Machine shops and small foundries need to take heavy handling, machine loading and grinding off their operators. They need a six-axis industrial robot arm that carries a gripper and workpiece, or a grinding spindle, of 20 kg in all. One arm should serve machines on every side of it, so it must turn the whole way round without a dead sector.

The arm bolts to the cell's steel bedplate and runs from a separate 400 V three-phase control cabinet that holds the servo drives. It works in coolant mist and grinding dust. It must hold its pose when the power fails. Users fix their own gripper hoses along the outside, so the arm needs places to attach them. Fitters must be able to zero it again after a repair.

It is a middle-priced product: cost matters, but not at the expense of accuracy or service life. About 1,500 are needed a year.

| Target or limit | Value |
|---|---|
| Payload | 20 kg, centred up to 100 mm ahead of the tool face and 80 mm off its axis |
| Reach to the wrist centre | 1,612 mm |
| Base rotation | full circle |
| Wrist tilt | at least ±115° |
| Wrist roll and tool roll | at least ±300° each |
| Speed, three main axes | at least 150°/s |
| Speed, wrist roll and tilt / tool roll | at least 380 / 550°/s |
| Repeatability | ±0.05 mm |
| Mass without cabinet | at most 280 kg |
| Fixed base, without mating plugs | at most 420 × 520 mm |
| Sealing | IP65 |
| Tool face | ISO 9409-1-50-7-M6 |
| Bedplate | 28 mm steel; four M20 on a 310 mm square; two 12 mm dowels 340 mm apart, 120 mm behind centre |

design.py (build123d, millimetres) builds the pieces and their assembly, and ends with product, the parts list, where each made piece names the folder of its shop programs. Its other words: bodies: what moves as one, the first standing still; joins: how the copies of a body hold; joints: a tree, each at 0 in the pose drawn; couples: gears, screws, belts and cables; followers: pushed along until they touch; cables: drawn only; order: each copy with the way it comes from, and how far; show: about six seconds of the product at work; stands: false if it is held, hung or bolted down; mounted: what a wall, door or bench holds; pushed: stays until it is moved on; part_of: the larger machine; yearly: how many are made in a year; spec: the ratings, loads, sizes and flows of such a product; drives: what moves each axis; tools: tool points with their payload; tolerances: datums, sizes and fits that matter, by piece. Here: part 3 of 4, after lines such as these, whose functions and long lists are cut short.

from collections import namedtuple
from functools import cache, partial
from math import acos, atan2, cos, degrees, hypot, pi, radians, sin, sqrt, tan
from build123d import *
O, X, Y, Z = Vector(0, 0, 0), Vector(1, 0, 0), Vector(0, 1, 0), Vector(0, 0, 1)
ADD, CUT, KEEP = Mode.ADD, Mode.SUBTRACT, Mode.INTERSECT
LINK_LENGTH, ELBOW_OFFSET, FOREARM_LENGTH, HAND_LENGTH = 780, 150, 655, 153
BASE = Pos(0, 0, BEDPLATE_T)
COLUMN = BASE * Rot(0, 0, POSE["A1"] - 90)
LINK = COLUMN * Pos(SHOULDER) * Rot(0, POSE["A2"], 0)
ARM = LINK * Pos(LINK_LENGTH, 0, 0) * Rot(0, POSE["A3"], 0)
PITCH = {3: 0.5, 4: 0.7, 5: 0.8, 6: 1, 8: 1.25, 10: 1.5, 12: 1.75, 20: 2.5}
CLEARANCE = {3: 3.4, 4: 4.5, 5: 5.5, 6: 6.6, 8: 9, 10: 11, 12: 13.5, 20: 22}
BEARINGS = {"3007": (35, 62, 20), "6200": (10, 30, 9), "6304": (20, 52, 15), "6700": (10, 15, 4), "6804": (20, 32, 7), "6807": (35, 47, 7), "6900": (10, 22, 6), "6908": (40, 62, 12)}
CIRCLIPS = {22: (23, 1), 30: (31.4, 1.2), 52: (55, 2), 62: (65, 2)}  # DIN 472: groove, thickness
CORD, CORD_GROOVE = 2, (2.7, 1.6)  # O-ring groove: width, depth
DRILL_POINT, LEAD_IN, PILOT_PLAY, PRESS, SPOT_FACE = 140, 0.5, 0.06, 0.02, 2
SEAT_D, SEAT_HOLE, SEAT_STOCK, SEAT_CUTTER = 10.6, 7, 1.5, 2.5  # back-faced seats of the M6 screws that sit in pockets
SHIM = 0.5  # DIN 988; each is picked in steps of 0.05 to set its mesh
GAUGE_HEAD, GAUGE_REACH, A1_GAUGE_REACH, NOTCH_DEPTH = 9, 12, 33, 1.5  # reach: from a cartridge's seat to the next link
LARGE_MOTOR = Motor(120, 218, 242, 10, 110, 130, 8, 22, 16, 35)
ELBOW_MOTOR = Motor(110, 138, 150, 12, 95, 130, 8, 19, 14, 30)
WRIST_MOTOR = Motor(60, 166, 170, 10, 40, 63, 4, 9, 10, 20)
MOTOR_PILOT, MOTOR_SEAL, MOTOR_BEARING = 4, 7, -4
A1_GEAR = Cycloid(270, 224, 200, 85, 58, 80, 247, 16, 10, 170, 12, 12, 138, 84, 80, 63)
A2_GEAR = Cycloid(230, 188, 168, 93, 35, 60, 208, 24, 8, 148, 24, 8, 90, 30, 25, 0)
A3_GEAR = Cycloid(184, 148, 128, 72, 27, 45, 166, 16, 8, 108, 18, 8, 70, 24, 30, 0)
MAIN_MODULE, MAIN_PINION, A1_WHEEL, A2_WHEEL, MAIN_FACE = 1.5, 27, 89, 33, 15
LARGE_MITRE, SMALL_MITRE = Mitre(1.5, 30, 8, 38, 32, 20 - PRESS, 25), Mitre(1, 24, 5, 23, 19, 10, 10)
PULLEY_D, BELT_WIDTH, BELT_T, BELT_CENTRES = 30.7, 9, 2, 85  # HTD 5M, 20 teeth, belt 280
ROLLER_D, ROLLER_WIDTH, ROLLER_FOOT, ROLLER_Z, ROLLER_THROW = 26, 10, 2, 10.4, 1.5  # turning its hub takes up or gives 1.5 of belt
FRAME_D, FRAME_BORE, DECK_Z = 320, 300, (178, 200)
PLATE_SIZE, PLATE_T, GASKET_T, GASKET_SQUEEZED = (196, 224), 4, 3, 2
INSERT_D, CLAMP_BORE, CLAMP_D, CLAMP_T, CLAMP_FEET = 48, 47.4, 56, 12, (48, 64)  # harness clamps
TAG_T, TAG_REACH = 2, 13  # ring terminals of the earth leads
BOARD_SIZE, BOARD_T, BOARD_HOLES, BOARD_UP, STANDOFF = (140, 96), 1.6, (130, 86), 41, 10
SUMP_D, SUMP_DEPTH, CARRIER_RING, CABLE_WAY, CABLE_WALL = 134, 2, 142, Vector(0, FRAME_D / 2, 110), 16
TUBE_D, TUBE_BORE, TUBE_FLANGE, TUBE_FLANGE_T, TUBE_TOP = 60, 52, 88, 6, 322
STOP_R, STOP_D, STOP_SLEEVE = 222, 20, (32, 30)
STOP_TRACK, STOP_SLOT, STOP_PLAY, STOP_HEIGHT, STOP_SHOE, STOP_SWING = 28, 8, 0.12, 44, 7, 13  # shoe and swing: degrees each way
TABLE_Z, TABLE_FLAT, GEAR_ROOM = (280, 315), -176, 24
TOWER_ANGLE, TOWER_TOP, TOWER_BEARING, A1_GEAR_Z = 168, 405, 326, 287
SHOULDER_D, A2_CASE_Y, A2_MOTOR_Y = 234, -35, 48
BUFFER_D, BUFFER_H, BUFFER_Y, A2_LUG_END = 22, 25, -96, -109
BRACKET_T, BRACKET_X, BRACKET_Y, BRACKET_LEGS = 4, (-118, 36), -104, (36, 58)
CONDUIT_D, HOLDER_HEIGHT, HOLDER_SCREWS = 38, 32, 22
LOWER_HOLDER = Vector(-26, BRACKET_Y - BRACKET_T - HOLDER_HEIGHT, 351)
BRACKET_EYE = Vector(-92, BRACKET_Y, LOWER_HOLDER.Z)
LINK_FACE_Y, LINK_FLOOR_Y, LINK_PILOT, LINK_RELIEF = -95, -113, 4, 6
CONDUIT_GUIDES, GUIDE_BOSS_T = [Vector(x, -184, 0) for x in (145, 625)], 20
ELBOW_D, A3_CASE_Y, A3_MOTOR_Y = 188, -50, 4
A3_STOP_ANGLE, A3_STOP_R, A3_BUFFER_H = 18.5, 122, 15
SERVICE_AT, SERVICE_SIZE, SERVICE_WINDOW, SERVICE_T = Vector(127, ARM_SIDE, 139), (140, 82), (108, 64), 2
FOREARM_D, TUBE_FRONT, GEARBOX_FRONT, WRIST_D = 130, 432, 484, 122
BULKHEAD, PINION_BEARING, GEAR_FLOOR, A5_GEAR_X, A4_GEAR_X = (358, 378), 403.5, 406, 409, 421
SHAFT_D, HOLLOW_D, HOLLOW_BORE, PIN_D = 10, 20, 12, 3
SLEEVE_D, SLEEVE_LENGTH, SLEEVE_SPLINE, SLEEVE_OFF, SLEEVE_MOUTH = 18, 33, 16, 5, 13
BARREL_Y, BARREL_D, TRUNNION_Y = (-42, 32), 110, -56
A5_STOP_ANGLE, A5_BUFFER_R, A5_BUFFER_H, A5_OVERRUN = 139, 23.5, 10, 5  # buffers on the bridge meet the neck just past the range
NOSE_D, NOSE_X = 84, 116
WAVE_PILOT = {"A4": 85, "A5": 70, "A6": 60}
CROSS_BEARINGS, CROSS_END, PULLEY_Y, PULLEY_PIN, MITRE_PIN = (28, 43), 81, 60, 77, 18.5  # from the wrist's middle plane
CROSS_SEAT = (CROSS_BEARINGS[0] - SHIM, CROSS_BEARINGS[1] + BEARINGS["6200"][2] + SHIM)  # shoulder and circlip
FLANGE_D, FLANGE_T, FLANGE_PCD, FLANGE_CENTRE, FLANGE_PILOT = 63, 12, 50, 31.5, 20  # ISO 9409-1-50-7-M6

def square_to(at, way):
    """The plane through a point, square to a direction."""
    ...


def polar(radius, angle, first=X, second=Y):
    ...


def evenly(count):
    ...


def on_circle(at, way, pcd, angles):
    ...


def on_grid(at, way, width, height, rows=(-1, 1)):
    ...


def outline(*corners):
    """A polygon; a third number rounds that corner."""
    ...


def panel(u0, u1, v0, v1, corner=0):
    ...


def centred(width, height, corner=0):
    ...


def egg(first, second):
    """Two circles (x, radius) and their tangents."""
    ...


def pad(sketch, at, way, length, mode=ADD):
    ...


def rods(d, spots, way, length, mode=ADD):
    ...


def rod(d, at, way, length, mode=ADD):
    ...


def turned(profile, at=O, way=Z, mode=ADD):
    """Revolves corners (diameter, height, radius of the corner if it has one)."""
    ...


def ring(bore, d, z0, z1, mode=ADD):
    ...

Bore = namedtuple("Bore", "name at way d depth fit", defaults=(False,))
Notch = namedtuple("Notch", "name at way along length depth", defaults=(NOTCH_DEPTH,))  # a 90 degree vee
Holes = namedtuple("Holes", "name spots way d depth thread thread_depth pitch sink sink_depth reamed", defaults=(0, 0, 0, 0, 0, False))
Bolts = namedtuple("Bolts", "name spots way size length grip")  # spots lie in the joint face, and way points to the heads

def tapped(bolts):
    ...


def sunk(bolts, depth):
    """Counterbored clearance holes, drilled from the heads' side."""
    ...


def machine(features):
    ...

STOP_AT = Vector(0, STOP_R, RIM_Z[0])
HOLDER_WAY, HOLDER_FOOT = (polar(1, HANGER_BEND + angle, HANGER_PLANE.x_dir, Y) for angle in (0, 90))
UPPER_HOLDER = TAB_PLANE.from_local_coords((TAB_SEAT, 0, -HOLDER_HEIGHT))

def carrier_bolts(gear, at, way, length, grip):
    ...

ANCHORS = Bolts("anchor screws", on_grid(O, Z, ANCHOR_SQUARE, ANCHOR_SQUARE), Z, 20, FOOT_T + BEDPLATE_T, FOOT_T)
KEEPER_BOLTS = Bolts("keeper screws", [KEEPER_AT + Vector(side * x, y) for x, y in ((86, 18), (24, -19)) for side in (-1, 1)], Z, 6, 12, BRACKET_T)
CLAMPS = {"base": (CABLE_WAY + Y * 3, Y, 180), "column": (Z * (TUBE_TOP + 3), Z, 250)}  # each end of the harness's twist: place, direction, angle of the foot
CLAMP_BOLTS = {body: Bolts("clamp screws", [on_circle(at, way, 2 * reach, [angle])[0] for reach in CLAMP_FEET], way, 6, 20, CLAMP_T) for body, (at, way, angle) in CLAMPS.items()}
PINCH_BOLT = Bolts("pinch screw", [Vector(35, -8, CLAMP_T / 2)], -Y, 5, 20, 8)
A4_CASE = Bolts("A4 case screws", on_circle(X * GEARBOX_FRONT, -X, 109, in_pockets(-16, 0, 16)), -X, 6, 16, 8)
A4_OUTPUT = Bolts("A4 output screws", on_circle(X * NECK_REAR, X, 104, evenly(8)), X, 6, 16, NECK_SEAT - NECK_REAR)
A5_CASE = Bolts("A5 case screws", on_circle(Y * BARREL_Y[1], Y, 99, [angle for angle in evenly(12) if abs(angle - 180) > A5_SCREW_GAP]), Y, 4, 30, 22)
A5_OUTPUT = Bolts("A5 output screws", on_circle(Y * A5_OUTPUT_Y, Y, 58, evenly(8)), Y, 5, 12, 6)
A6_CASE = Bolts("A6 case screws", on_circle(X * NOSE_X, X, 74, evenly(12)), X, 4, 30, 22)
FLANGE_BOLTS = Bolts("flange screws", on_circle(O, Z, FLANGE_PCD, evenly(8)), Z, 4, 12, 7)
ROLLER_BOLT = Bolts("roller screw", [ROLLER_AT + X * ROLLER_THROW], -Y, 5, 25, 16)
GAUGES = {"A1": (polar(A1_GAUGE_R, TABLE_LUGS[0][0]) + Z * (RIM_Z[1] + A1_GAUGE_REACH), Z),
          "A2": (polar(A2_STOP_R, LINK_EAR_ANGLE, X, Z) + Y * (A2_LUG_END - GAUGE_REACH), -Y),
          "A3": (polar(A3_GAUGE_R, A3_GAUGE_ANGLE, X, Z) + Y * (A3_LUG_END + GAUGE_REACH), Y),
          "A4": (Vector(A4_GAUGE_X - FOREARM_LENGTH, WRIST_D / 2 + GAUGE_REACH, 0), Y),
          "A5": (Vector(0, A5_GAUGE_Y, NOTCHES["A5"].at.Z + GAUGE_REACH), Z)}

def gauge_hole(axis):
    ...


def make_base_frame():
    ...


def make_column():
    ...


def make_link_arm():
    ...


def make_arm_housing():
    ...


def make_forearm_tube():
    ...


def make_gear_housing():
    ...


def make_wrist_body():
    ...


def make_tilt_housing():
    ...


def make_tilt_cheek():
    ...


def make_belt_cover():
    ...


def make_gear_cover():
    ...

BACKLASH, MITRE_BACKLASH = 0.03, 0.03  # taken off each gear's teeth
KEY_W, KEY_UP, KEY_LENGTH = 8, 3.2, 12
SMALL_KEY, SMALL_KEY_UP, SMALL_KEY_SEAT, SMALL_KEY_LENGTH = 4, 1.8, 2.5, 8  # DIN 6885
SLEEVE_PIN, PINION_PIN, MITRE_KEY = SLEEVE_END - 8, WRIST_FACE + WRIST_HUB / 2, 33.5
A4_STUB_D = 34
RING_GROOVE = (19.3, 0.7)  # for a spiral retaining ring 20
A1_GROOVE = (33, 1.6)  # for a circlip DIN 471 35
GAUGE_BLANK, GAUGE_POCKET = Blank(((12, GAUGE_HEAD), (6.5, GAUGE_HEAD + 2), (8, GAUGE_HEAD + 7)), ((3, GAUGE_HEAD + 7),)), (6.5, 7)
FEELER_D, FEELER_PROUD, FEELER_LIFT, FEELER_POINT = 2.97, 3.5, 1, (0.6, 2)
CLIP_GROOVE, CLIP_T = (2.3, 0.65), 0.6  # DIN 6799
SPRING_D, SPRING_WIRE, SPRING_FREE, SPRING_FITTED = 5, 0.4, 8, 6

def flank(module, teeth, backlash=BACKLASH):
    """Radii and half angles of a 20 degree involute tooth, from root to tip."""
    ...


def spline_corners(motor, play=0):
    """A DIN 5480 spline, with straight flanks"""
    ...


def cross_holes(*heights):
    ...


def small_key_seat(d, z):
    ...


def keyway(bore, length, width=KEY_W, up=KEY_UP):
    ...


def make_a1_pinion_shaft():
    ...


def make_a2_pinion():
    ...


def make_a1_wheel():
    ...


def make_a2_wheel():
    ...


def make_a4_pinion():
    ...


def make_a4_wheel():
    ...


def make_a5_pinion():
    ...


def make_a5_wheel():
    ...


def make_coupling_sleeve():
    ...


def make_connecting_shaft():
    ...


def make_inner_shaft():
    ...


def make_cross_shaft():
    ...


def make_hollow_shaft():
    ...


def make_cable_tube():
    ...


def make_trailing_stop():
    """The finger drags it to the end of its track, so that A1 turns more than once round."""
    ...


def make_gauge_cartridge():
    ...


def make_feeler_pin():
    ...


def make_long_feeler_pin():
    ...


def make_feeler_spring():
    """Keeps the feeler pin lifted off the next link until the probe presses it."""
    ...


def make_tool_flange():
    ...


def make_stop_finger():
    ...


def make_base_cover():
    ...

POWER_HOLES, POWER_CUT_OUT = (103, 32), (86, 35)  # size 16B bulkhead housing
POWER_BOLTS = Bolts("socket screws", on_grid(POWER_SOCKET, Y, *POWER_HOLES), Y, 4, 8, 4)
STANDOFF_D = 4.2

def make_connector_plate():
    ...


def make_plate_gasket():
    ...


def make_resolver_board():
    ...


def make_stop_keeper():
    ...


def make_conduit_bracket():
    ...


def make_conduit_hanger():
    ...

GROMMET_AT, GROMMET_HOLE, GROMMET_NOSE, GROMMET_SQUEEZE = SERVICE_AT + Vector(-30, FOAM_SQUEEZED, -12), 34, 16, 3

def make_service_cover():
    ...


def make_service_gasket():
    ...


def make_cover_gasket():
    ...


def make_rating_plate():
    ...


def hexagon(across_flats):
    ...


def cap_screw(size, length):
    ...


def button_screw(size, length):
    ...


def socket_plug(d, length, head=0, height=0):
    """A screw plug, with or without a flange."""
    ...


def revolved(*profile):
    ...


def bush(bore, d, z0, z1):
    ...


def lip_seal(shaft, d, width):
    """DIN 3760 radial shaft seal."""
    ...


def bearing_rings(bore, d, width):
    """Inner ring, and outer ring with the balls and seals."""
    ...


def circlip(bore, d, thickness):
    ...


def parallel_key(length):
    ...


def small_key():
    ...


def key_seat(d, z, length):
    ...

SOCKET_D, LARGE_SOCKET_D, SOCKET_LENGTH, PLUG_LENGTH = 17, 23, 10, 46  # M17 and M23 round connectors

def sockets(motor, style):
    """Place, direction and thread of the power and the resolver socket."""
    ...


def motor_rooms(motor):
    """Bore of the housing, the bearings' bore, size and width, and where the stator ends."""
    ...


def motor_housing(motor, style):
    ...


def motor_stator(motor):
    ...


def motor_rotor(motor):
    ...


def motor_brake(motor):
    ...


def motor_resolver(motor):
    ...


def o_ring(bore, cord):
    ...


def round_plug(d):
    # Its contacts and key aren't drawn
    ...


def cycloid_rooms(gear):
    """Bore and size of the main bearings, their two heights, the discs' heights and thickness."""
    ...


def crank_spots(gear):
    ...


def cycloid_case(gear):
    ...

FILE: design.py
def cycloid_carrier(gear):
    seat, _, (front, rear), _, _ = cycloid_rooms(gear)
    with BuildPart() as carrier:
        turned([(0, 0), (gear.carrier - 2, 0), (gear.carrier - PILOT_PLAY, 1), (gear.carrier - PILOT_PLAY, front), (seat, front), (seat, front + 10), (0, front + 10)])
        rods(20, on_circle(Z * front, Z, gear.cranks, evenly(3)), Z, rear - front)  # posts through the discs
        rod(seat, Z * rear, Z, 10)
        rods(12, [at + Z * front for at in crank_spots(gear)], Z, gear.length, CUT)
        rod(gear.bore + 9.1 if gear.bore else 16.1, Z * (0 if gear.bore else front), Z, gear.length, CUT)
        rods(gear.carrier_screw, carrier_bolts(gear, O, Z, 0, 0).spots, Z, front - 1, CUT)
        if gear.bore:
            ring(CARRIER_RING, CARRIER_RING + 2 * CORD_GROOVE[0], 0, CORD_GROOVE[1], CUT)
    return carrier.part


def cycloid_disc(gear):
    _, race, _, _, thick = cycloid_rooms(gear)
    with BuildPart() as wheel:
        ring(gear.bore + 24, race - 11.2, 0, thick)
        rods(22, crank_spots(gear), Z, thick, CUT)
        rods(25, on_circle(O, Z, gear.cranks, evenly(3)), Z, thick, CUT)
    return wheel.part


ECCENTRIC = 1.5


def cycloid_crank(gear):
    _, _, (front, _), heights, thick = cycloid_rooms(gear)
    with BuildPart() as crank:
        rod(12, Z * front, Z, gear.length - 6 - front)
        rods(22, [(side * ECCENTRIC, 0, z) for side, z in zip((1, -1), heights)], Z, thick)
        rod(gear.cranks - gear.sun - 0.4, Z * (gear.length - 14), Z, 7.5)  # planet wheel
    return crank.part


A2_STUB_END = A2_MOTOR_Y - LARGE_MOTOR.shaft + MAIN_FACE - LINK_FACE_Y

def cycloid_input(gear):
    top = {A1_GEAR: A1_GEAR_Z + MAIN_FACE - DECK_Z[1], A2_GEAR: A2_STUB_END, A3_GEAR: A3_MOTOR_Y - SLEEVE_OFF - 1 - LINK_FACE_Y}[gear]
    journal, sun, shoulder = gear.bore + 9 if gear.bore else 16, gear.length - 14, gear.length + 2
    with BuildPart() as shaft:
        turned([(gear.bore, 22), (journal, 22), (journal, sun), (gear.sun, sun), (gear.sun, sun + 8), (gear.stub + 10, sun + 8), (gear.stub + 10, sun + 9.9), (gear.stub + 6, sun + 9.9),
                (gear.stub + 6, shoulder), (gear.stub, shoulder), (gear.stub, top - LEAD_IN), (gear.stub - 2 * LEAD_IN, top), (gear.bore, top)])
        if gear is A3_GEAR:
            pad(outline(*spline_corners(ELBOW_MOTOR)), Z * (top - 25), Z, 25, CUT)
        else:
            key_seat(gear.stub, top - 14, KEY_LENGTH)
    return shaft.part


# Strain wave reducers along z, as half sections (diameter, z): case with circular spline, output with flexspline cup, wave generator, crossed rollers
# All three are of the long cup type. Each input shaft runs in two ball bearings, which take the wave generator's thrust: their sizes, and their heights in the case and in the output.
Wave = namedtuple("Wave", "case output generator rollers bearing bearings_at")
A4_WAVE = Wave(((43, -36), (56, -36), (56, -32), (84.94, -32), (84.94, 0), (WRIST_D, 0), (WRIST_D, 15.5), (96, 15.5), (96, 4), (72, 4), (72, -14), (63.2, -14), (63.2, -27), (47, -27), (47, -34), (43, -34)),
               ((61.4, -25), (63, -25), (63, 5), (84, 5), (84, 16), (WRIST_D, 16), (WRIST_D, 26), (69.94, 26), (69.94, 29), (30, 29), (30, 24), (43, 24), (43, 23), (47, 23), (47, 16), (61.4, 16)),
               ((27, -63), (A4_STUB_D, -63), (A4_STUB_D, -41), (38, -41), (38, -34), (35, -34), (35, -27), (38, -27), (38, -25), (61.2, -25), (61.2, -15), (33, -15), (33, 14), (38, 14), (38, 16), (35, 16), (35, 23), (27, 23)),
               (84.1, 96, 5, 14), BEARINGS["6807"], (-34, 16))
# The A5 output is open in the middle: an anvil backs the input shaft there while the mitre gear goes on, and the tilt cheek closes it afterwards
A5_WAVE = Wave(((34, -4), (69.94, -4), (69.94, 0), (BARREL_D, 0), (BARREL_D, 35), (86, 35), (86, 26), (68, 26), (68, 11), (63.2, 11), (63.2, -1), (38, -1), (38, 15), (32, 15), (32, 8), (34, 8)),
               ((61.4, 0), (63, 0), (63, 27), (73.94, 27), (73.94, 39), (26, 39), (26, 35), (32, 35), (32, 28), (38, 28), (38, 30), (61.4, 30)),
               ((0, -7), (HOLLOW_D - 1, -7), (HOLLOW_D, -6.5), (HOLLOW_D, 6.5), (23.5, 6.5), (23.5, 8), (20, 8), (20, 16), (40, 16), (40, 0), (61.2, 0), (61.2, 10), (46, 10), (46, 19), (20, 19), (20, 35), (0, 35)),
               (74.04, 86, 27, 34), BEARINGS["6804"], (8, 28))
A6_WAVE = Wave(((21, -13.5), (59.94, -13.5), (59.94, 0), (NOSE_D, 0), (NOSE_D, 26), (NOSE_D - 2, 27), (65, 27), (65, 16), (53, 16), (53, -2), (50.2, -2), (50.2, -11.5), (26, -11.5), (26, -0.5), (22, -0.5), (22, -6.5), (21, -6.5)),
               ((48.6, -10.5), (50, -10.5), (50, 17), (58, 17), (58, 25), (FLANGE_PILOT - 0.04, 25), (FLANGE_PILOT - 0.04, 30), (0, 30), (0, 21), (16, 21), (16, 20), (22, 20), (22, 14), (26, 14), (26, 17), (48.6, 17)),
               ((0, -21), (SHAFT_D, -21), (SHAFT_D, -8), (13, -8), (13, -6.5), (10, -6.5), (10, 0.5), (28, 0.5), (28, -10.5), (48.4, -10.5), (48.4, -2.5), (33, -2.5), (33, 3), (10, 3), (10, 20), (0, 20)),
               (58.1, 65, 17, 24), BEARINGS["6900"], (-6.5, 14))
A4_AT, A5_AT, A6_AT = square_to(X * GEARBOX_FRONT, X), square_to(Y * BARREL_Y[1], Y), square_to(X * NOSE_X, X)
FLANGE_AT = square_to(X * (HAND_LENGTH - FLANGE_T), X)


def seen_from(place, bolts):
    """The screws of a joint in the frame of a part that stands at place."""
    back = Location(place).inverse()
    return bolts._replace(spots=[(back * Pos(at)).position for at in bolts.spots], way=(back * Pos(bolts.way)).position - back.position)


def wave_part(profile, *features, pilot=None, pin=None, key=None):
    with BuildPart() as part:
        turned(profile)
        machine(features)
        if pilot:
            ring(pilot - 2.4, pilot + 1, -3, -1, CUT)  # O-ring groove
        if pin:
            cross_holes(pin)
        if key:
            small_key_seat(*key)
    return part.part


def blind_threads(bolts):
    depth = bolts.length - bolts.grip + 1.5
    return tapped(bolts)._replace(thread_depth=depth, depth=depth + 0.2)


def mitre_gear(gear):
    """The cones' apex is the origin, and the hub lies along +z."""
    r, lean = gear.module * gear.teeth / 2, sqrt(0.5)
    cone, inner = r / lean, 1 - gear.face * lean / r
    side = [(radius - cone, angle / lean) for radius, angle in flank(gear.module, gear.teeth / lean, MITRE_BACKLASH)]
    side.insert(0, (side[0][0] - 0.4, side[0][1]))
    heel = [polar(r + rise * lean, angle) + Z * (r - rise * lean) for rise, angle in side]
    heel = [Vector(2 * r - p.Z, way * p.Y, p.Z) for way, half in ((1, heel), (-1, heel[::-1])) for p in half]
    root_d, root_z = 2 * (r + side[1][0] * lean), r - side[1][0] * lean
    recess = min(root_d * inner - 2, gear.bore + 5)
    with BuildPart() as wheel:
        turned([(gear.bore, gear.back), (gear.hub, gear.back), (gear.hub, root_z + 1.5), (root_d - 2, root_z + 1.5), (root_d, root_z), (root_d * inner, root_z * inner), (recess, root_z * inner), (recess, gear.front), (gear.bore, gear.front)])
        tooth = loft([Face(Wire.make_polygon([p * k for p in heel])) for k in (0.995, inner + 0.005)], mode=Mode.PRIVATE)
        with PolarLocations(0, gear.teeth):
            add(tooth)
        if gear is SMALL_MITRE:
            cross_holes(MITRE_PIN)
        else:
            keyway(gear.bore, gear.back, SMALL_KEY, SMALL_KEY_UP)
    return wheel.part


def pulley(d, teeth, groove, spacer, length, pin):
    """Bought finish-bored and cross drilled."""
    rim, flange = BELT_WIDTH + 2, d + 4.4
    with BuildPart() as wheel:
        turned([(SHAFT_D, -spacer), (13, -spacer), (13, 0), (flange, 0), (flange, 1), (d, 1), (d, rim), (flange, rim), (flange, rim + 0.8), (18, rim + 0.8), (18, length), (SHAFT_D, length)])
        rods(groove, on_circle(Z, Z, d - 0.4 * groove, evenly(teeth)), Z, rim - 1, CUT)
        cross_holes(pin)
    return wheel.part


def belt_loop(out):
    """Round both pulleys and under the tension roller, at a distance out from the pulleys' rims."""
    r, bend, roller = PULLEY_D / 2 + out, ROLLER_D / 2 + BELT_T - out, Vector(BELT_CENTRES / 2, ROLLER_Z)
    way = polar(1, degrees(atan2(roller.Y, roller.X) + acos((r + bend) / roller.length)))
    across = lambda at: (BELT_CENTRES - at.X, at.Y)
    with BuildSketch() as sketch:
        with BuildLine():
            rear = ThreePointArc(way * r, (-r, 0), (0, -r))
            front = ThreePointArc((BELT_CENTRES, -r), (BELT_CENTRES + r, 0), across(way * r))
            dip = ThreePointArc(across(roller - way * bend), roller - Y * bend, roller - way * bend)
            for first, second in ((rear, front), (front, dip), (dip, rear)):
                Line(first @ 1, second @ 0)
        make_face()
    return sketch.sketch


def belt():
    with BuildPart() as band:  # without its teeth
        pad(belt_loop(BELT_T), O, Z, BELT_WIDTH)
        pad(belt_loop(0), O, Z, BELT_WIDTH, CUT)
    return band.part


def roller_rings():
    return bearing_rings(SHAFT_D, ROLLER_D, ROLLER_WIDTH)


def roller_hub():
    """A spanner turns it about its screw until the belt has its tension; the screw then clamps it."""
    with BuildPart() as hub:
        with Locations(Z * ROLLER_FOOT):
            add(roller_rings()[0])
        rod(15, O, Z, ROLLER_FOOT)
        rod(12, O, Z, ROLLER_FOOT + ROLLER_WIDTH)
        pad(hexagon(13), Z * ROLLER_BOLT.grip, -Z, ROLLER_BOLT.grip - ROLLER_FOOT - ROLLER_WIDTH)
        rod(CLEARANCE[ROLLER_BOLT.size], X * ROLLER_THROW, Z, ROLLER_BOLT.grip, CUT)
    return hub.part


def buffer(height):
    return revolved((0, -10), (6, -10), (6, 0), (BUFFER_D, 0), (BUFFER_D - 3, height, 3), (0, height))


def grommet(hole, wall):
    bore, lip = hole - 5, hole + 5
    return revolved((bore, -2), (lip, -2), (lip, 0), (hole, 0), (hole, wall), (lip, wall), (lip, wall + 2), (bore, wall + 2))


# Diameters of the cables, and their places in the bundle: power, resolver. The earth lead runs in the middle.
POWER_CABLE, RESOLVER_CABLE, EARTH_LEAD = {"A1": 10, "A2": 10, "A3": 8, "A4": 7, "A5": 7, "A6": 7}, 5, 4
LANES = {"A1": (polar(17, 140), polar(17.5, 105)), "A2": (polar(17, 220), polar(17.5, 255))} | {axis: (polar(7, 45 + 90 * k), polar(11, 90 * k)) for k, axis in enumerate(("A3", "A4", "A5", "A6"))}


def cable_holes(axes, earth=True):
    """A hole for each cable of these axes, drawn as the cable stretches it."""
    for axis in axes:
        for d, lane in zip((POWER_CABLE[axis], RESOLVER_CABLE), LANES[axis]):
            rod(d, lane - Z * 10, Z, 50, CUT)
    if earth:
        rod(EARTH_LEAD, Z * -10, Z, 50, CUT)


def sealing_grommet(hole, wall, inside, axes, earth):
    with BuildPart() as seal:
        turned([(0, -2), (hole + 5, -2), (hole + 5, 0), (hole + GROMMET_SQUEEZE, 0), (hole + GROMMET_SQUEEZE, wall), (hole + 5, wall), (hole + 5, wall + 1), (hole - 2, wall + inside), (0, wall + inside)])
        cable_holes(axes, earth)
    return seal.part


def clamp_insert():
    with BuildPart() as insert:
        rod(INSERT_D, O, Z, CLAMP_T)
        cable_holes(LANES)
    return insert.part


def tube_bush():
    return revolved((TUBE_BORE - 5, -2, 2), (TUBE_D - 2, -2), (TUBE_D - 2, 0), (TUBE_BORE + 0.04, 0), (TUBE_BORE + 0.04, 13), (TUBE_BORE - 1, 14), (TUBE_BORE - 5, 14, 1.5))


def nut(size, across_flats, height):
    with BuildPart() as part:
        pad(Rot(0, 0, 30) * hexagon(across_flats), O, Z, height)
        bevel = height / 2 * tan(radians(55))
        turned([(size, 0), (across_flats - 0.1, 0), (across_flats + 2 * bevel, height / 2), (across_flats - 0.1, height), (size, height)], mode=KEEP)
    return part.part


def harness_clamp():
    """A slit collar on a foot. Its pinch screw squeezes the rubber insert onto the cables."""
    pinch, half = PINCH_BOLT.spots[0], -PINCH_BOLT.spots[0].Y
    with BuildPart() as clamp:
        rod(CLAMP_D, O, Z, CLAMP_T)
        pad(panel(0, CLAMP_FEET[1] + half, -half, half, 6), O, Z, CLAMP_T)
        pad(panel(0, pinch.X + 6, -half - PINCH_BOLT.grip, 0, 1), O, Z, CLAMP_T)
        rod(CLAMP_BORE, O, Z, CLAMP_T, CUT)
        pad(panel(0, CLAMP_FEET[0], -half - 2, -half), O, Z, CLAMP_T, CUT)
        rods(CLEARANCE[6], [X * reach for reach in CLAMP_FEET], Z, CLAMP_T, CUT)
        rod(CLEARANCE[PINCH_BOLT.size], pinch, -Y, PINCH_BOLT.grip, CUT)
        rod(PINCH_BOLT.size, pinch, Y, 2 * half, CUT)
    return clamp.part


def ring_terminal(size):
    with BuildPart() as tag:
        pad(egg((0, size), (TAG_REACH, 3)), O, Z, TAG_T)
        rod(size + 0.4, O, Z, TAG_T, CUT)
    return tag.part


def conduit_holder():
    """The conduit runs along x; the foot faces +y."""
    with BuildPart() as holder:
        turned([(CONDUIT_D + 1, -28), (48, -28, 2), (48, -20), (56, -18), (56, -14), (62, -13), (62, 13), (56, 14), (52, 20), (CONDUIT_D + 1, 20)], O, X)
        pad(centred(34, 30, 3), Y * HOLDER_HEIGHT, -Y, 11)
        rods(5, [(side * HOLDER_SCREWS / 2, HOLDER_HEIGHT, 0) for side in (-1, 1)], -Y, 10, CUT)
    return holder.part


def conduit_guide():
    """A ring with a rounded bore, through which the conduit slides along x; the foot faces +y."""
    with BuildPart() as guide:
        turned([(CONDUIT_D + 1, -10, 3), (CONDUIT_D + 12, -10), (CONDUIT_D + 12, 10), (CONDUIT_D + 1, 10, 3)], O, X)
        pad(centred(34, 20, 3), Y * HOLDER_HEIGHT, -Y, 11)
        rods(5, [(side * HOLDER_SCREWS / 2, HOLDER_HEIGHT, 0) for side in (-1, 1)], -Y, 10, CUT)
    return guide.part


def power_socket():
    with BuildPart() as socket:
        pad(centred(113, 44, 4), O, Z, POWER_BOLTS.grip)
        pad(centred(93, 43, 5), O, Z, 28)
        pad(centred(84, 34, 3), O, -Z, 16)
        pad(centred(85, 35, 2), Z * 28, -Z, 12, CUT)
        rods(4, [(x, y, 16) for x in (-34, -16) for y in (-10, 0, 10)], Z, 8)  # 40 A: the phases of A1 and A2
        rods(1.6, [(x, 7 * j - 10.5, 16) for x in (-26, -8) for j in range(4)], Z, 8)  # 10 A: brakes
        rods(2.5, [(7 * i + 6, 7 * j - 10.5, 16) for i in range(5) for j in range(4)], Z, 8)  # 16 A: the other phases and brakes
        rods(8, [(side * 22, y, 16) for side in (-1, 1) for y in (-27, 21)], Y, 6)  # latch pegs
        rods(CLEARANCE[4], on_grid(O, Z, *POWER_HOLES), Z, POWER_BOLTS.grip, CUT)
    return socket.part


def data_socket():
    with BuildPart() as socket:
        turned([(0, -16), (20, -16), (20, 0), (23, 0), (23, 24), (19, 24), (19, 12), (0, 12)])
        pad(hexagon(27), O, Z, 5)
    return socket.part


def earth_stud():
    with BuildPart() as stud:
        rod(8, -Z * 16, Z, 42)
        pad(hexagon(13), O, Z, 6)
        rod(16, Z * 6, Z, 3)
        pad(hexagon(13), Z * 9, Z, 6.5)
    return stud.part


# ---------------------------------------------------------------- Parts list
PIECES, SHAPES, PLACES, BODIES, JOINS = {}, {}, {}, {"base": []}, []
ORANGE, BLACK, GREY, STEEL = "#f26a1b paint", "#0c0c0d paint", "#2a2d31 paint", "steel"
IRON, ALLOY, GEAR_STEEL = "ductile iron", "aluminium A356", "case-hardening steel 16MnCr5"


def thread(d, start, end, male=False, pitch=0):
    return {"male": male, "d": d, "pitch": pitch or PITCH[d], "from": list(Vector(start)), "to": list(Vector(end))}


def threads_of(*features):
    return [thread(f.thread, at, at - f.way * f.thread_depth, pitch=f.pitch) for f in features if isinstance(f, Holes) and f.thread for at in f.spots]


def made(name, shape, material, finish, **more):
    PIECES[name], SHAPES[name] = {"folder": name.lower().replace(" ", "_"), "material": material, "finish": finish, **more}, shape


def bought(name, sold_as, shape, *sizes, **more):
    PIECES[name], SHAPES[name] = {"bought": sold_as, **more}, lambda: shape(*sizes)
    return name


def bought_bearing(name, sold_as, sizes, grams):
    for k, (side, share) in enumerate((("inner", 0.3), ("outer", 0.7))):
        bought(f"{name} {side} ring", sold_as, lambda k=k: bearing_rings(*sizes)[k], finish=STEEL, grams=round(share * grams, 1))


made("Base frame", make_base_frame, IRON, BLACK)
made("Base cover", make_base_cover, "steel DC01", BLACK, flexible=True)
made("Connector plate", make_connector_plate, "aluminium 5052-H32", "aluminium")
made("Plate gasket", make_plate_gasket, "foam", "black rubber")  # all three gaskets are closed-cell EPDM
made("Resolver board", make_resolver_board, "FR4", "green plastic")
made("Cable tube", make_cable_tube, "steel C45", STEEL)
made("Trailing stop", make_trailing_stop, "alloy steel 42CrMo4", "blackened steel")
made("Stop keeper", make_stop_keeper, "structural steel S355", BLACK)
made("Stop finger", make_stop_finger, "alloy steel 42CrMo4", "blackened steel")
made("Column", make_column, IRON, ORANGE, threads=threads_of(gauge_hole("A1")))
made("Conduit bracket", make_conduit_bracket, "mild steel S235", GREY)
made("Link arm", make_link_arm, IRON, ORANGE, threads=threads_of(gauge_hole("A2")))
made("Arm housing", make_arm_housing, ALLOY, ORANGE, threads=threads_of(gauge_hole("A3")))
made("Conduit hanger", make_conduit_hanger, "mild steel S235", GREY)
made("Service cover", make_service_cover, "steel DC01", ORANGE)
made("Service gasket", make_service_gasket, "foam", "black rubber")
made("Forearm tube", make_forearm_tube, ALLOY, ORANGE)
made("Gear housing", make_gear_housing, ALLOY, ORANGE)
made("Wrist body", make_wrist_body, ALLOY, ORANGE, threads=threads_of(gauge_hole("A4")))
made("Tilt housing", make_tilt_housing, ALLOY, ORANGE, threads=threads_of(gauge_hole("A5")))
made("Tilt cheek", make_tilt_cheek, ALLOY, ORANGE)
made("Belt cover", make_belt_cover, ALLOY, ORANGE)
made("Cover gasket", make_cover_gasket, "foam", "black rubber")
made("Rating plate", make_rating_plate, "aluminium 5052-H32", "aluminium")
made("Gear cover", make_gear_cover, ALLOY, ORANGE)
made("A1 pinion shaft", make_a1_pinion_shaft, GEAR_STEEL, STEEL)
made("A1 wheel", make_a1_wheel, GEAR_STEEL, STEEL)
made("A2 pinion", make_a2_pinion, GEAR_STEEL, STEEL)
made("A2 wheel", make_a2_wheel, GEAR_STEEL, STEEL)
made("A4 pinion", make_a4_pinion, GEAR_STEEL, STEEL)
made("A4 wheel", make_a4_wheel, GEAR_STEEL, STEEL)
made("A5 pinion", make_a5_pinion, GEAR_STEEL, STEEL)
made("A5 wheel", make_a5_wheel, GEAR_STEEL, STEEL)
made("Coupling sleeve", make_coupling_sleeve, "alloy steel 42CrMo4", STEEL)
made("Connecting shaft", make_connecting_shaft, "steel C45", STEEL)
made("Inner shaft", make_inner_shaft, "steel C45", STEEL)
made("Hollow shaft", make_hollow_shaft, "steel C45", STEEL)
made("Cross shaft", make_cross_shaft, "steel C45", STEEL)
made("Tool flange", make_tool_flange, "alloy steel 42CrMo4", "blackened steel")
made("Gauge cartridge", make_gauge_cartridge, "stainless steel 303", "stainless steel", threads=[thread(8, Z * (GAUGE_HEAD + 2), Z * (GAUGE_HEAD + 7), True, 1)])
made("Feeler pin", make_feeler_pin, "stainless steel 303", "stainless steel")
made("Long feeler pin", make_long_feeler_pin, "stainless steel 303", "stainless steel")
made("Feeler spring", make_feeler_spring, "stainless steel 304", "stainless steel")

MotorGrams = namedtuple("MotorGrams", "housing stator rotor brake resolver bearing")
# The motors give their rated torque to three quarters of the axes' top speed, at which they induce 320 V at most.
MOTORS = {"Large": (LARGE_MOTOR, "AC servo motor 400 V 4 kW 13 Nm 10 A, to 4500 rpm, with shaft seal, 24 V brake, resolver and thermistor", MotorGrams(3200, 4300, 2500, 1350, 90, 130)),
          "Elbow": (ELBOW_MOTOR, "AC servo motor 400 V 2 kW 6 Nm 5 A, to 4500 rpm, with shaft seal, 24 V brake, resolver and thermistor", MotorGrams(1800, 2150, 1100, 1000, 80, 85)),
          "Wrist": (WRIST_MOTOR, "AC servo motor 400 V 0.75 kW 1.6 Nm 1.9 A, to 6000 rpm, with shaft seal, 24 V brake, resolver and thermistor", MotorGrams(720, 650, 390, 240, 55, 14))}
HOUSINGS = {"Large motor housing": ("Large", "angled"), "Elbow motor housing": ("Elbow", "radial"), "Wrist motor housing": ("Wrist", "angled"), "A6 motor housing": ("Wrist", "axial")}
for name, (size, style) in HOUSINGS.items():
    motor, sold_as, grams = MOTORS[size]
    bought(name, sold_as, motor_housing, motor, style, finish=GREY, material="aluminium 6063-T6", grams=grams.housing, threads=[thread(d, at, at + way * SOCKET_LENGTH, True, 1) for at, way, d in sockets(motor, style)])
for size, (motor, sold_as, grams) in MOTORS.items():
    bought(f"{size} motor stator", sold_as, motor_stator, motor, finish="copper", grams=grams.stator)
    bought(f"{size} motor rotor", sold_as, motor_rotor, motor, finish=STEEL, grams=grams.rotor, threads=[thread(6, Z * motor.shaft, Z * (motor.shaft - 18))] * (motor is LARGE_MOTOR))
    bought(f"{size} motor brake", sold_as, motor_brake, motor, finish="blackened steel", grams=grams.brake)
    bought(f"{size} motor resolver", sold_as, motor_resolver, motor, finish="brass", grams=grams.resolver)
    bought_bearing(f"{size} motor bearing", sold_as, motor_rooms(motor)[1:4], grams.bearing)
    bought(f"{size} motor seal", sold_as, lip_seal, motor_rooms(motor)[1] - 0.4, motor_rooms(motor)[1] + 10, MOTOR_SEAL, finish="black rubber", material="rubber FKM", grams=motor.spline / 4)
    bought(f"{size} motor O-ring", f"ORING {motor.pilot - 3}x1.5", o_ring, motor.pilot - 2.7, 1.5, material="rubber FKM", finish="black rubber")

CycloidGrams = namedtuple("CycloidGrams", "case carrier disc crank input seal bearing")
CYCLOIDS = {"A1": (A1_GEAR, 36.75, "hollow cycloidal reducer 36.75:1, 1180 Nm", CycloidGrams(7350, 8000, 2140, 230, 870, 40, 450), BLACK),
            "A2": (A2_GEAR, 111, "cycloidal reducer 111:1, 1600 Nm", CycloidGrams(5800, 6550, 2360, 285, 270, 35, 380), ORANGE),
            "A3": (A3_GEAR, 126, "cycloidal reducer 126:1, 600 Nm", CycloidGrams(3100, 3600, 430, 150, 190, 25, 290), ORANGE)}
for axis, (gear, _, sold_as, grams, finish) in CYCLOIDS.items():
    bought(f"{axis} reducer case", sold_as, cycloid_case, gear, finish=finish, material="steel C45", grams=grams.case)
    bought(f"{axis} reducer carrier", sold_as, cycloid_carrier, gear, finish=STEEL, grams=grams.carrier, threads=[thread(gear.carrier_screw, at, at + Z * 20) for at in carrier_bolts(gear, O, Z, 0, 0).spots])
    bought(f"{axis} reducer disc", sold_as, cycloid_disc, gear, finish=STEEL, grams=grams.disc)
    bought(f"{axis} reducer crank", sold_as, cycloid_crank, gear, finish=STEEL, grams=grams.crank)
    bought(f"{axis} reducer input", sold_as, cycloid_input, gear, finish=STEEL, grams=grams.input)
    bought(f"{axis} reducer seal", sold_as, lip_seal, gear.carrier - 1.2, cycloid_rooms(gear)[1], 10, finish="black rubber", material="rubber FKM", grams=grams.seal)
    bought_bearing(f"{axis} main bearing", sold_as, (*cycloid_rooms(gear)[:2], 10), grams.bearing)
    bought(f"{axis} case O-ring", f"ORING {gear.body - 4}x{CORD}", o_ring, gear.body - 3.7, CORD, material="rubber FKM", finish="black rubber")
for name, bore in (("Carrier O-ring", CARRIER_RING), ("Tube O-ring", TUBE_D)):
    bought(name, f"ORING {bore}x{CORD}", o_ring, bore, CORD, material="rubber FKM", finish="black rubber")

WAVE_RATIO = 50
A5_SPIN = 180 / LARGE_MITRE.teeth
A6_PIN = BELT_CENTRES + MITRE_PIN - NOSE_X
A6_CASE_CUTS = [Bore("way for the gear's pin", Vector(0, 31, A6_PIN), Y, 3.4, 22), Notch("zero mark", Vector(0, 37, 27), Z, Y, 16, 0.5)]
A4_OUTPUT_AT = square_to(X * (GEARBOX_FRONT - FOREARM_LENGTH), X)
WaveGrams = namedtuple("WaveGrams", "case output generator rollers bearing")
WAVES = {"A4": (A4_WAVE, "hollow high-torque strain wave reducer size 25, 50:1, 72 Nm mean and 127 Nm peak, with input bearings and crossed roller bearing", WaveGrams(1200, 900, 380, 120, 29), ORANGE, ORANGE,
                blind_threads(seen_from(A4_AT, A4_CASE)), blind_threads(seen_from(A4_OUTPUT_AT, A4_OUTPUT)), {"key": (A4_STUB_D, A4_GEAR_X + PINION_PIN - GEARBOX_FRONT)}),
         "A5": (A5_WAVE, "high-torque cup strain wave reducer size 25, 50:1, 72 Nm mean and 127 Nm peak, with input bearings and crossed roller bearing", WaveGrams(1450, 330, 290, 85, 18), ORANGE, STEEL,
                sunk(seen_from(A5_AT, A5_CASE), 13), blind_threads(seen_from(A5_AT, A5_OUTPUT)), {"key": (HOLLOW_D, MITRE_KEY - BARREL_Y[1])}),
         "A6": (A6_WAVE, "high-torque cup strain wave reducer size 20, 50:1, 33 Nm rated and 73 Nm peak, with input bearings and crossed roller bearing", WaveGrams(670, 190, 125, 40, 10), ORANGE, STEEL,
                sunk(seen_from(A6_AT, A6_CASE), 5), blind_threads(seen_from(Plane.XY.offset(NOSE_X + FLANGE_T - HAND_LENGTH), FLANGE_BOLTS)), {"pin": A6_PIN})}
for axis, (wave, sold_as, grams, case_finish, output_finish, case_holes, output_holes, fixing) in WAVES.items():
    bought(f"{axis} circular spline", sold_as, partial(wave_part, pilot=WAVE_PILOT[axis]), wave.case, case_holes, *A6_CASE_CUTS * (axis == "A6"), finish=case_finish, material="steel C45", grams=grams.case, threads=threads_of(case_holes))
    bought(f"{axis} flexspline", sold_as, wave_part, wave.output, output_holes, finish=output_finish, material="steel C45", grams=grams.output, threads=threads_of(output_holes))
    bought(f"{axis} wave generator", sold_as, partial(wave_part, **fixing), wave.generator, finish=STEEL, grams=grams.generator)
    bought(f"{axis} crossed rollers", sold_as, bush, *wave.rollers, finish=STEEL, grams=grams.rollers)
    bought_bearing(f"{axis} input bearing", sold_as, wave.bearing, grams.bearing)
    bought(f"{axis} case O-ring", f"ORING {WAVE_PILOT[axis] - 3}x1.5", o_ring, WAVE_PILOT[axis] - 2.7, 1.5, material="rubber FKM", finish="black rubber")

# All ball bearings have rubber seals on both sides. The thin rings of the 6700 shrink with their seats, so it has C3 clearance.
for number, grams in {"3007": 220, "6200": 32, "6304": 145, "6700": 2, "6804": 18, "6900": 10, "6908": 110}.items():
    bought_bearing(f"Bearing {number}", f"BEARING {number}" if number in ("6200", "6804", "6900") else f"sealed ball bearing {number}-2RS" + " C3" * (number == "6700"), BEARINGS[number], grams)
for bore, (d, thickness) in CIRCLIPS.items():
    bought(f"Circlip {bore}", f"circlip DIN 472 {bore}", circlip, round(0.87 * bore), d, thickness, finish="blackened steel", material="spring steel", flexible=True)
bought("Shaft circlip", "circlip DIN 471 35", circlip, A1_GROOVE[0], 40.8, A1_GROOVE[1] - 0.1, finish="blackened steel", material="spring steel", flexible=True)
bought("Retaining ring", "spiral retaining ring for a 20 shaft, 0.6 thick", circlip, RING_GROOVE[0], 22.6, RING_GROOVE[1] - 0.1, finish="blackened steel", material="spring steel", flexible=True)
# The seals' rubber rims are 0.3 oversize, and are drawn as pressed in
bought("Tube seal", "shaft seal DIN 3760 60x75x8", lip_seal, TUBE_D - 0.4, 75, 8, finish="black rubber", material="rubber FKM")
bought("Pinion seal", "shaft seal DIN 3760 35x62x7", lip_seal, 34.6, 62, 7, finish="black rubber", material="rubber FKM")
bought("Large mitre gear", "mitre bevel gear, module 1.5, 30 teeth, hardened and lapped, with keyway", mitre_gear, LARGE_MITRE, finish=STEEL, material="steel C45")
bought("Small mitre gear", "mitre bevel gear, module 1, 24 teeth, hardened and lapped", mitre_gear, SMALL_MITRE, finish=STEEL, material="steel C45")
bought("A6 pulley", "timing pulley HTD 20-5M-09", pulley, PULLEY_D, 20, 3, 8, CROSS_END - PULLEY_Y, PULLEY_PIN - PULLEY_Y, finish=STEEL, material="steel C45")
bought("A6 belt", "timing belt HTD 280-5M-09", belt, finish="black rubber", material="rubber CR", flexible=True)
for name, shape in (("Tension hub", roller_hub), ("Tension roller", lambda: roller_rings()[1])):
    bought(name, f"ball bearing tension roller {ROLLER_D}x{ROLLER_WIDTH} on an eccentric hub", shape, finish=STEEL, material="bearing steel 100Cr6")
for name, bore, d, thickness in (("Gear shim", HOLLOW_D, 28, SHIM), ("Bearing shim", 22, 30, SHIM), ("Shaft shim", SHAFT_D, 12, 2 * SHIM)):
    bought(name, f"shim ring {bore}x{d}x{thickness:g}", bush, bore, d, 0, thickness, finish=STEEL, material="spring steel")
bought("Key", "parallel key DIN 6885 B 8x7x12", parallel_key, KEY_LENGTH, finish=STEEL, material="steel C45")
bought("Spring pin", "spring pin ISO 8752 3x18", bush, 1.8, PIN_D, -9, 9, finish="blackened steel", material="spring steel")
bought("Small key", "parallel key DIN 6885 A 4x4x8", small_key, finish=STEEL, material="steel C45")
bought("Feeler clip", f"DIN6799 {CLIP_GROOVE[0]}", circlip, CLIP_GROOVE[0], 6, CLIP_T, flexible=True)
bought("Finger pin", "hardened pull-out dowel pin ISO 8735 10m6x50", revolved, (0, 0), (9, 0), (10 + PRESS / 2, 2), (10 + PRESS / 2, 50), (6, 50), (6, 40), (0, 40), finish=STEEL, material="bearing steel 100Cr6")
bought("Anchor screw", f"ISO4762 M{ANCHORS.size}x{ANCHORS.length}", cap_screw, ANCHORS.size, ANCHORS.length, finish="zinc steel", hosted=True)
bought("Dowel", "ISO2338 5x14", bush, 0, 5, 0, 14)
bought("End washer", "shaft end washer 6.4x28x3", bush, 6.4, 28, 0, 3, finish=STEEL, material="steel C45")
bought("Large oil plug", "magnetic screw plug DIN 908 M18x1.5 with seal", socket_plug, 18, 12, 23, 4, finish="zinc steel", threads=[thread(18, O, -Z * 12, True, 1.5)])
bought("Small oil plug", "screw plug DIN 908 M10x1 with seal", socket_plug, 10, 8, 14, 3, finish="zinc steel", threads=[thread(10, O, -Z * 8, True, 1)])
for name, d, pitch in (("Drain plug", 12, 1.5), ("Grease plug", 10, 1)):
    bought(name, f"taper screw plug DIN 906 M{d}x{pitch}", socket_plug, d, 8, finish="zinc steel", threads=[thread(d, O, -Z * 8, True, pitch)])
# The buffers stop an axis that is moved by hand or at teaching speed. After a crash at working speed, buffers and finger are replaced.
bought("A1 buffer", "polyurethane buffer sleeve 20x32x30", bush, STOP_D - 0.4, STOP_SLEEVE[0], 0, STOP_SLEEVE[1], finish="black rubber", material="TPU")
for axis, height in (("A2", BUFFER_H), ("A3", A3_BUFFER_H), ("A5", A5_BUFFER_H)):
    bought(f"{axis} buffer", f"polyurethane stop buffer {BUFFER_D}x{height} with M6 stud", buffer, height, finish="black rubber", material="TPU", threads=[thread(6, O, -Z * 10, True)])
for name, kind, shape in (("Conduit holder", "holder", conduit_holder), ("Conduit guide", "sliding guide", conduit_guide)):
    bought(name, f"{kind} for corrugated conduit NW 29", shape, finish="black plastic", material="PA6-GF30", threads=[thread(5, (x, HOLDER_HEIGHT, 0), (x, HOLDER_HEIGHT - 10, 0)) for x in (-HOLDER_SCREWS / 2, HOLDER_SCREWS / 2)])
bought("Motor socket X30", "heavy-duty modular connector, size 16B, 500 V, 6 contacts 40 A, 20 contacts 16 A, 8 contacts 10 A and earth", power_socket, finish="grey paint", material="aluminium A380", grams=320)
bought("Data socket X31", "M23 panel connector, 17 poles, 24 V", data_socket, finish="nickel", material="brass C360", grams=70, threads=[thread(20, O, -Z * 16, True, 1.5)])
bought("Earth stud", "earth terminal stud M8 with nut and toothed lock washer", earth_stud, finish="zinc steel", threads=[thread(8, O, -Z * 16, True)])
bought("Harness clamp", f"slit clamp collar {INSERT_D} with foot", harness_clamp, finish="aluminium", material="aluminium 6061-T6", threads=[thread(PINCH_BOLT.size, PINCH_BOLT.spots[0], PINCH_BOLT.spots[0] + Y * 16)])
bought("Clamp insert", f"slit rubber strain relief insert {INSERT_D} for 13 cables", clamp_insert, finish="black rubber", material="rubber NBR")
bought("Tube bush", f"edge protection bush for a {TUBE_BORE} tube", tube_bush, finish="black plastic", material="PA6")
bought("Socket nut", "ISO4035 M20x1.5", nut, 20, 30, 10, finish="zinc steel")
bought("Earth nut", "ISO4032 M8", nut, 8, 13, 6.8, finish="zinc steel")
for size in (6, 8):
    bought(f"Earth terminal M{size}", f"ring terminal M{size} with toothed washer", ring_terminal, size, finish="nickel", material="copper")
RUBBER = {"finish": "black rubber", "material": "rubber NBR", "flexible": True}
bought("Base grommet", f"slit sealing grommet IP65 for 13 cables, {TUBE_BORE} hole", sealing_grommet, TUBE_BORE, CABLE_WALL, 2, LANES, True, **RUBBER)
bought("Bracket grommet", f"rubber grommet for a {GROMMET_HOLE} hole in a {BRACKET_T} wall", grommet, GROMMET_HOLE, BRACKET_T, **RUBBER)
bought("Cover grommet", f"slit sealing grommet IP65 with strain relief for 2 cables, {GROMMET_HOLE} hole", sealing_grommet, GROMMET_HOLE, SERVICE_T, GROMMET_NOSE, ["A6"], False, **RUBBER)

bought("Standoff", "STANDOFF M3x14", bush, 3, STANDOFF_D, 0, STANDOFF + PLATE_T)
for name, d, sold_as in (("Large power plug", LARGE_SOCKET_D, "keyed M23 power plug, 6 poles, 630 V 30 A"), ("Power plug", SOCKET_D, "keyed M17 power plug, 6 poles, 630 V 20 A"), ("Resolver plug", SOCKET_D, "keyed and screened M17 signal plug, 8 poles")):
    bought(name, sold_as, round_plug, d, finish="nickel", material="zinc", grams=55 if d == SOCKET_D else 100, threads=[thread(d, Z, Z * SOCKET_LENGTH, pitch=1)])


# ---------------------------------------------------------------- Where each copy goes, in the order of assembly
def point(frame, at=O):
    return list((frame * Pos(at)).position)


def heading(frame, way):
    return list((frame * Pos(way)).position - frame.position)


def on(frame, at, way, spin=0):
    return frame * Location(square_to(Vector(at), way)) * Rot(0, 0, spin)


def copy_of(name, body, place, pressed=None):
    PLACES.setdefault(name, []).append(place)
    copy = f"{name}-{len(PLACES[name])}"
    BODIES.setdefault(body, []).append(copy)
    if pressed:
        JOINS.append([copy, pressed, "press"])
    return copy


def put(steps, copies, frame, way=Z, travel=60):
    steps.append({"put": copies, "from": heading(frame, way), "travel": travel} if steps else {"put": copies})
    return copies[0]


def fit(steps, name, body, place, way=Z, travel=60, pressed=None):
    """One copy, which comes in along one of its own axes."""
    return put(steps, [copy_of(name, body, place, pressed)], place, way, travel)


def mount(steps, name, group, frame, way, travel):
    steps.append({"group": name, "steps": group})
    put(steps, [f"@{name}"], frame, way, travel)


def screw(steps, bolts, body, frame, painted=False, button=False, sideways=False):
    """sideways: each screw is brought into its pocket from outside, then pushed home."""
    # Cap screws are class 10.9, and every screw goes in with medium thread locker. On the T6 aluminium castings an M6 is tightened to 9.5 N m.
    size = f"M{bolts.size}x{bolts.length}"
    name = f"{'Button' if button else 'Painted' if painted else 'Cap'} screw {size}"
    bought(name, f"{'ISO7380' if button else 'ISO4762'} {size}", button_screw if button else cap_screw, bolts.size, bolts.length, finish=ORANGE if painted else "zinc steel")
    copies = [copy_of(name, body, on(frame, at + bolts.way * bolts.grip, bolts.way)) for at in bolts.spots]
    if sideways:
        middle = sum(bolts.spots, O) / len(bolts.spots)
        steps += [{"put": [copy], "path": [heading(frame, bolts.way * (bolts.length + SEAT_STOCK + 1)), heading(frame, sideways(at - middle) * 60)]} for copy, at in zip(copies, bolts.spots)]
    else:
        put(steps, copies, frame, bolts.way, bolts.length + 1)
    return copies


def fit_dowels(steps, spots, way, body, frame, into):
    # The dowels are m6 in H7, both drawn at the nominal size
    put(steps, [copy_of("Dowel", body, on(frame, at - way * 7, way), into) for at in spots], frame, way, 10)


def fit_bearing(steps, number, place, inner, outer, way=Z, travel=60):
    """inner, outer: the body of that ring, and the copy that it is pressed on, if any."""
    # Pressed seats that are drawn at the nominal size are k5
    put(steps, [copy_of(f"Bearing {number} {side} ring", body, place, seat) for side, (body, seat) in (("inner", inner), ("outer", outer))], place, way, travel)


def fit_pinned(steps, name, body, place, pin, way=Z):
    # The spring pin is drawn as squeezed into its hole
    hub = fit(steps, name, body, place, way, 40)
    fit(steps, "Spring pin", body, on(place, Z * pin, Y), Z, 25, hub)
    return hub


def fit_keyed(steps, name, body, place, shaft, d, height, way, travel=30):
    """A hub that is warmed to 150 C and shrunk onto its shaft, over a key."""
    steps.append({"put": [copy_of("Small key", body, place * Pos(d / 2, 0, height))], "path": [heading(place, move) for move in (X * (SMALL_KEY_SEAT + 1), way * travel)]})
    return fit(steps, name, body, place, way, travel, shaft)


def fit_earth(steps, bolts, body, frame):
    fit(steps, "Earth terminal M6", body, on(frame, bolts.spots[0], bolts.way, 180), Z, 10)
    screw(steps, bolts, body, frame)


def fit_clamp(steps, body, frame, stations, *path):
    group, place = [], on(frame, *CLAMPS[body])
    collar = fit(group, "Harness clamp", body, place)
    JOINS.append([collar, fit(group, "Clamp insert", body, bundle_end(stations), Z, 20), "clamp"])
    screw(group, PINCH_BOLT, body, place)
    steps += [{"group": f"{body} clamp", "steps": group}, {"put": [f"@{body} clamp"], "path": [heading(frame, move) for move in path]}]
    screw(steps, CLAMP_BOLTS[body], body, frame)


def fit_gauge(steps, axis, body, frame):
    group, (at, way) = [], GAUGES[axis]
    place = on(frame, at + way * GAUGE_HEAD, -way)
    spring_top = GAUGE_POCKET[1] - SPRING_FITTED
    fit(group, "Long feeler pin" if axis == "A1" else "Feeler pin", body, place * Pos(0, 0, -FEELER_PROUD))
    fit(group, "Feeler clip", body, place * Pos(0, 0, spring_top - CLIP_T), -X, 8)
    fit(group, "Feeler spring", body, place * Pos(0, 0, spring_top))
    fit(group, "Gauge cartridge", body, place)
    fit(group, "Feeler clip", body, place * Pos(0, 0, GAUGE_BLANK.outside[-1][1]), -X, 8)
    mount(steps, f"{axis} gauge", group, place, -Z, A1_GAUGE_REACH + 5)


DRIVEN_BY, PLUGS = {}, {}


def motor_copies(axis, housing, body, place, spin=0):
    size, style = HOUSINGS[housing]
    motor, rotor = MOTORS[size][0], f"{axis} rotor"
    *_, width, end = motor_rooms(motor)
    copies = [copy_of(housing, body, place), copy_of(f"{size} motor stator", body, place), copy_of(f"{size} motor rotor", rotor, place * Rot(0, 0, spin))]
    copies += [copy_of(f"{size} motor {part}", body, place) for part in ("brake", "resolver")]
    copies += [copy_of(f"{size} motor bearing {side} ring", carrier, place * Pos(0, 0, z - width)) for z in (MOTOR_BEARING, end) for side, carrier in (("inner", rotor), ("outer", body))]
    copies.append(copy_of(f"{size} motor seal", body, place * Pos(0, 0, MOTOR_PILOT - MOTOR_SEAL)))
    DRIVEN_BY[axis], PLUGS[axis] = copies[1:3], [(body, on(place, at, way)) for at, way, _ in sockets(motor, style)]
    steps = [{"put": copies}]
    fit(steps, f"{size} motor O-ring", body, place * Pos(0, 0, 1.8))
    return steps


def fit_plugs(steps, axis):
    for name, (body, place) in zip(("Large power plug" if axis in ("A1", "A2") else "Power plug", "Resolver plug"), PLUGS[axis]):
        fit(steps, name, body, place, Z, 12)


def fit_motor(steps, axis, housing, body, place, bolts, frame, spin=0, travel=60):
    group = motor_copies(axis, housing, body, place, spin)
    fit_plugs(group, axis)
    if axis == "A2":
        fit(group, "A2 pinion", "A2 rotor", on(place, Z * LARGE_MOTOR.shaft, -Z, 180), -Z)
        fit(group, "End washer", "A2 rotor", place * Pos(0, 0, LARGE_MOTOR.shaft))
        screw(group, Bolts("pinion screw", [Z * LARGE_MOTOR.shaft], Z, 6, 16, 3), "A2 rotor", place)
    mount(steps, f"{axis} motor", group, place, -Z, travel)
    screw(steps, bolts, body, frame, sideways=HOUSINGS[housing] == ("Wrist", "angled") and (lambda out: Z * (1 if out.Z > 0 else -1)))


def cycloid(axis, place, case, turned_to, carrier, shaft, spin=0):
    """The case stands at place, and the carrier at turned_to."""
    gear = CYCLOIDS[axis][0]
    _, _, bearings, discs, _ = cycloid_rooms(gear)
    copies = [copy_of(f"{axis} reducer case", case, place), copy_of(f"{axis} reducer carrier", carrier, turned_to),
              copy_of(f"{axis} reducer input", shaft, place * Rot(0, 0, spin)), copy_of(f"{axis} reducer seal", case, place * Pos(0, 0, 7))]
    copies += [copy_of(f"{axis} reducer disc", carrier, turned_to * Pos(side * ECCENTRIC, 0, z)) for side, z in zip((1, -1), discs)]
    copies += [copy_of(f"{axis} reducer crank", carrier, turned_to * Pos(at)) for at in crank_spots(gear)]
    copies += [copy_of(f"{axis} main bearing {side} ring", body, place * Pos(0, 0, z)) for z in bearings for side, body in (("inner", carrier), ("outer", case))]
    steps = [{"put": copies}]
    fit(steps, f"{axis} case O-ring", case, place * Pos(0, 0, gear.flange_to + CORD), Z, 80)
    return steps


def fit_wheel(steps, axis, stub_end):
    """The keyed wheel is warmed to 150 C and slid against the shoulder of a reducer's input; stub_end stands on the end of the shaft."""
    body, shaft = f"{axis} input", f"{axis} reducer input-1"
    fit(steps, "Key", body, stub_end * Pos(CYCLOIDS[axis][0].stub / 2, 0, -14), X, 20)
    fit(steps, f"{axis} wheel", body, on(stub_end, O, -Z), -Z, 40, shaft)


def strain_wave(axis, place, case, output):
    parts = (("circular spline", case), ("crossed rollers", case), ("flexspline", output), ("wave generator", f"{axis} input"))
    copies = [copy_of(f"{axis} {part}", body, place) for part, body in parts]
    for z, seat in zip(WAVES[axis][0].bearings_at, (case, output)):
        copies += [copy_of(f"{axis} input bearing {side} ring", body, place * Pos(0, 0, z)) for side, body in (("inner", f"{axis} input"), ("outer", seat))]
    steps = [{"put": copies}]
    fit(steps, f"{axis} case O-ring", case, place * Pos(0, 0, -2), -Z, 70)
    return steps


def fit_cross_shaft(steps, body, apex, housing):
    """A cartridge of shaft, two bearings and mitre gear. It slides into the body named by housing, and a circlip holds it between the two shims that set its mesh."""
    group = []
    shaft = fit(group, "Cross shaft", body, apex * Pos(0, 0, SMALL_MITRE.front))
    for y, way in zip(CROSS_BEARINGS, (-Z, Z)):
        fit_bearing(group, "6200", apex * Pos(0, 0, y), (body, shaft), (housing, None), way)
    fit(group, "Bearing shim", housing, apex * Pos(0, 0, CROSS_SEAT[0]), -Z, 30)
    gear = fit_pinned(group, "Small mitre gear", body, apex, MITRE_PIN, -Z)
    mount(steps, body, group, apex, Z, 80)
    fit(steps, "Bearing shim", housing, apex * Pos(0, 0, CROSS_SEAT[1] - SHIM))
    fit(steps, "Circlip 30", housing, apex * Pos(0, 0, CROSS_SEAT[1]))
    return gear


# The ways of the harness
FRAMES = {"base": BASE, "column": COLUMN, "link arm": LINK, "arm": ARM}
CONDUIT = [("column", LOWER_HOLDER - X * 28, X), ("column", LOWER_HOLDER + X * 22, X), ("column", (60, -162, 388)), ("column", (114, -188, 448)), ("link arm", (9, -196, 17)), ("link arm", (90, -184, -3)),
           ("link arm", CONDUIT_GUIDES[0], X), ("link arm", (385, -215, 0)), ("link arm", CONDUIT_GUIDES[1], X), ("link arm", (690, -182, 2)), ("link arm", (750, -186, 8)), ("arm", (24, -192, 51)), ("arm", (90, -180, 87)),
           ("arm", (149, -146, 85)), ("arm", UPPER_HOLDER - HOLDER_WAY * 28, HOLDER_WAY), ("arm", UPPER_HOLDER + HOLDER_WAY * 20, HOLDER_WAY)]
ELBOW_LOOP = [("arm", (222, -16, 8)), ("arm", (184, 18, -18)), ("arm", (144, 46, -24))]
SLACK = [("base", (52, 60, 72)), ("base", (62, -40, 45)), ("base", (-10, -88, 42)), ("base", (-90, 0, 52)), ("base", (0, 0, 168), Z)]  # takes up the twist of A1
THROUGH_BASE = [("base", CLAMPS["base"][0] + Y * CLAMP_T, -Y), ("base", CABLE_WAY - Y * (CABLE_WALL + 4), -Y), *SLACK, *[("column", CLAMPS["column"][0] + Z * z, Z) for z in (0, CLAMP_T)]]
TO_ELBOW = [("column", (-27, -28, 366)), ("column", (-70, -66, 357)), ("column", BRACKET_EYE, -Y), *CONDUIT]
UNDER_ARM = [*ELBOW_LOOP, ("arm", (110, 60, 4))]
TO_REAR = [*UNDER_ARM, ("arm", (68, 66, 70)), ("arm", (-50, 62, 73))]
TO_COVER = [*TO_ELBOW, *UNDER_ARM, ("arm", (122, 108, 74)), ("arm", (102, 110, 114)), ("arm", GROMMET_AT + Y * SERVICE_T, -Y)]


def way_to(axis, plug):
    """From the top of the cable tube to a plug at (x, y, z) of its link."""
    return {"A1": [("column", (-28, 20, 370)), ("column", (plug.X + 30, 100, 395)), ("column", (plug.X, plug.Y, 490), Z)],
            "A2": [("column", (2, 40, 378)), ("column", (20, 116, 400)), ("column", (plug.X, 135, plug.Z - 40))],
            "A3": [*TO_ELBOW, *ELBOW_LOOP[:-1], ("arm", (160, 72, plug.Z / 2 - 12))],
            "A4": [*TO_ELBOW, *TO_REAR, ("arm", (-102, 24, 70)), ("arm", (-118, plug.Y + 22, plug.Z - 6))],
            "A5": [*TO_ELBOW, *TO_REAR],
            "A6": [*TO_COVER, ("arm", GROMMET_AT - Y * GROMMET_NOSE, -Y), ("arm", GROMMET_AT + Vector(4, -40, -9))]}[axis]  # gripped without slack, under the A5 shaft


def route(stations):
    """Body, point and direction in the product's frame; a station without a direction takes that of its neighbours."""
    spots = [Vector(point(FRAMES[body], Vector(at))) for body, at, *_ in stations]
    mean = lambda k: (spots[k + 1] - spots[k]).normalized() + (spots[k] - spots[k - 1]).normalized()
    return [(body, spots[k], (Vector(heading(FRAMES[body], way[0])) if way else mean(k)).normalized()) for k, (body, _, *way) in enumerate(stations)]


def bundle(stations):
    """The bundle's cross-section at each station, which follows the way without twisting."""
    across, sections = X, []
    for body, at, way in route(stations):
        across = (across - way * across.dot(way)).normalized()
        sections.append((body, Plane(origin=at, x_dir=across, z_dir=way)))
    return sections


def bundle_end(stations):
    return Location(bundle(stations)[-1][1])


# Base and column
ORDER, column = [], []
fit(ORDER, "Base frame", "base", BASE)
fit(ORDER, "Trailing stop", "trailing stop", BASE * Pos(STOP_AT - Z * STOP_SLOT))
fit(ORDER, "Stop keeper", "base", BASE)
screw(ORDER, KEEPER_BOLTS, "base", BASE, button=True)
fit(ORDER, "A1 buffer", "trailing stop", BASE * Pos(STOP_AT + Z * (STOP_HEIGHT - STOP_SLOT - STOP_SLEEVE[1] - 1)), Z, 35, "Trailing stop-1")
fit(column, "Column", "column", COLUMN)
fit(column, "Tube seal", "column", on(COLUMN, Z * (TABLE_Z[0] + GEAR_ROOM + 8), -Z), pressed="Column-1")
fit(column, "Stop finger", "column", COLUMN, X)
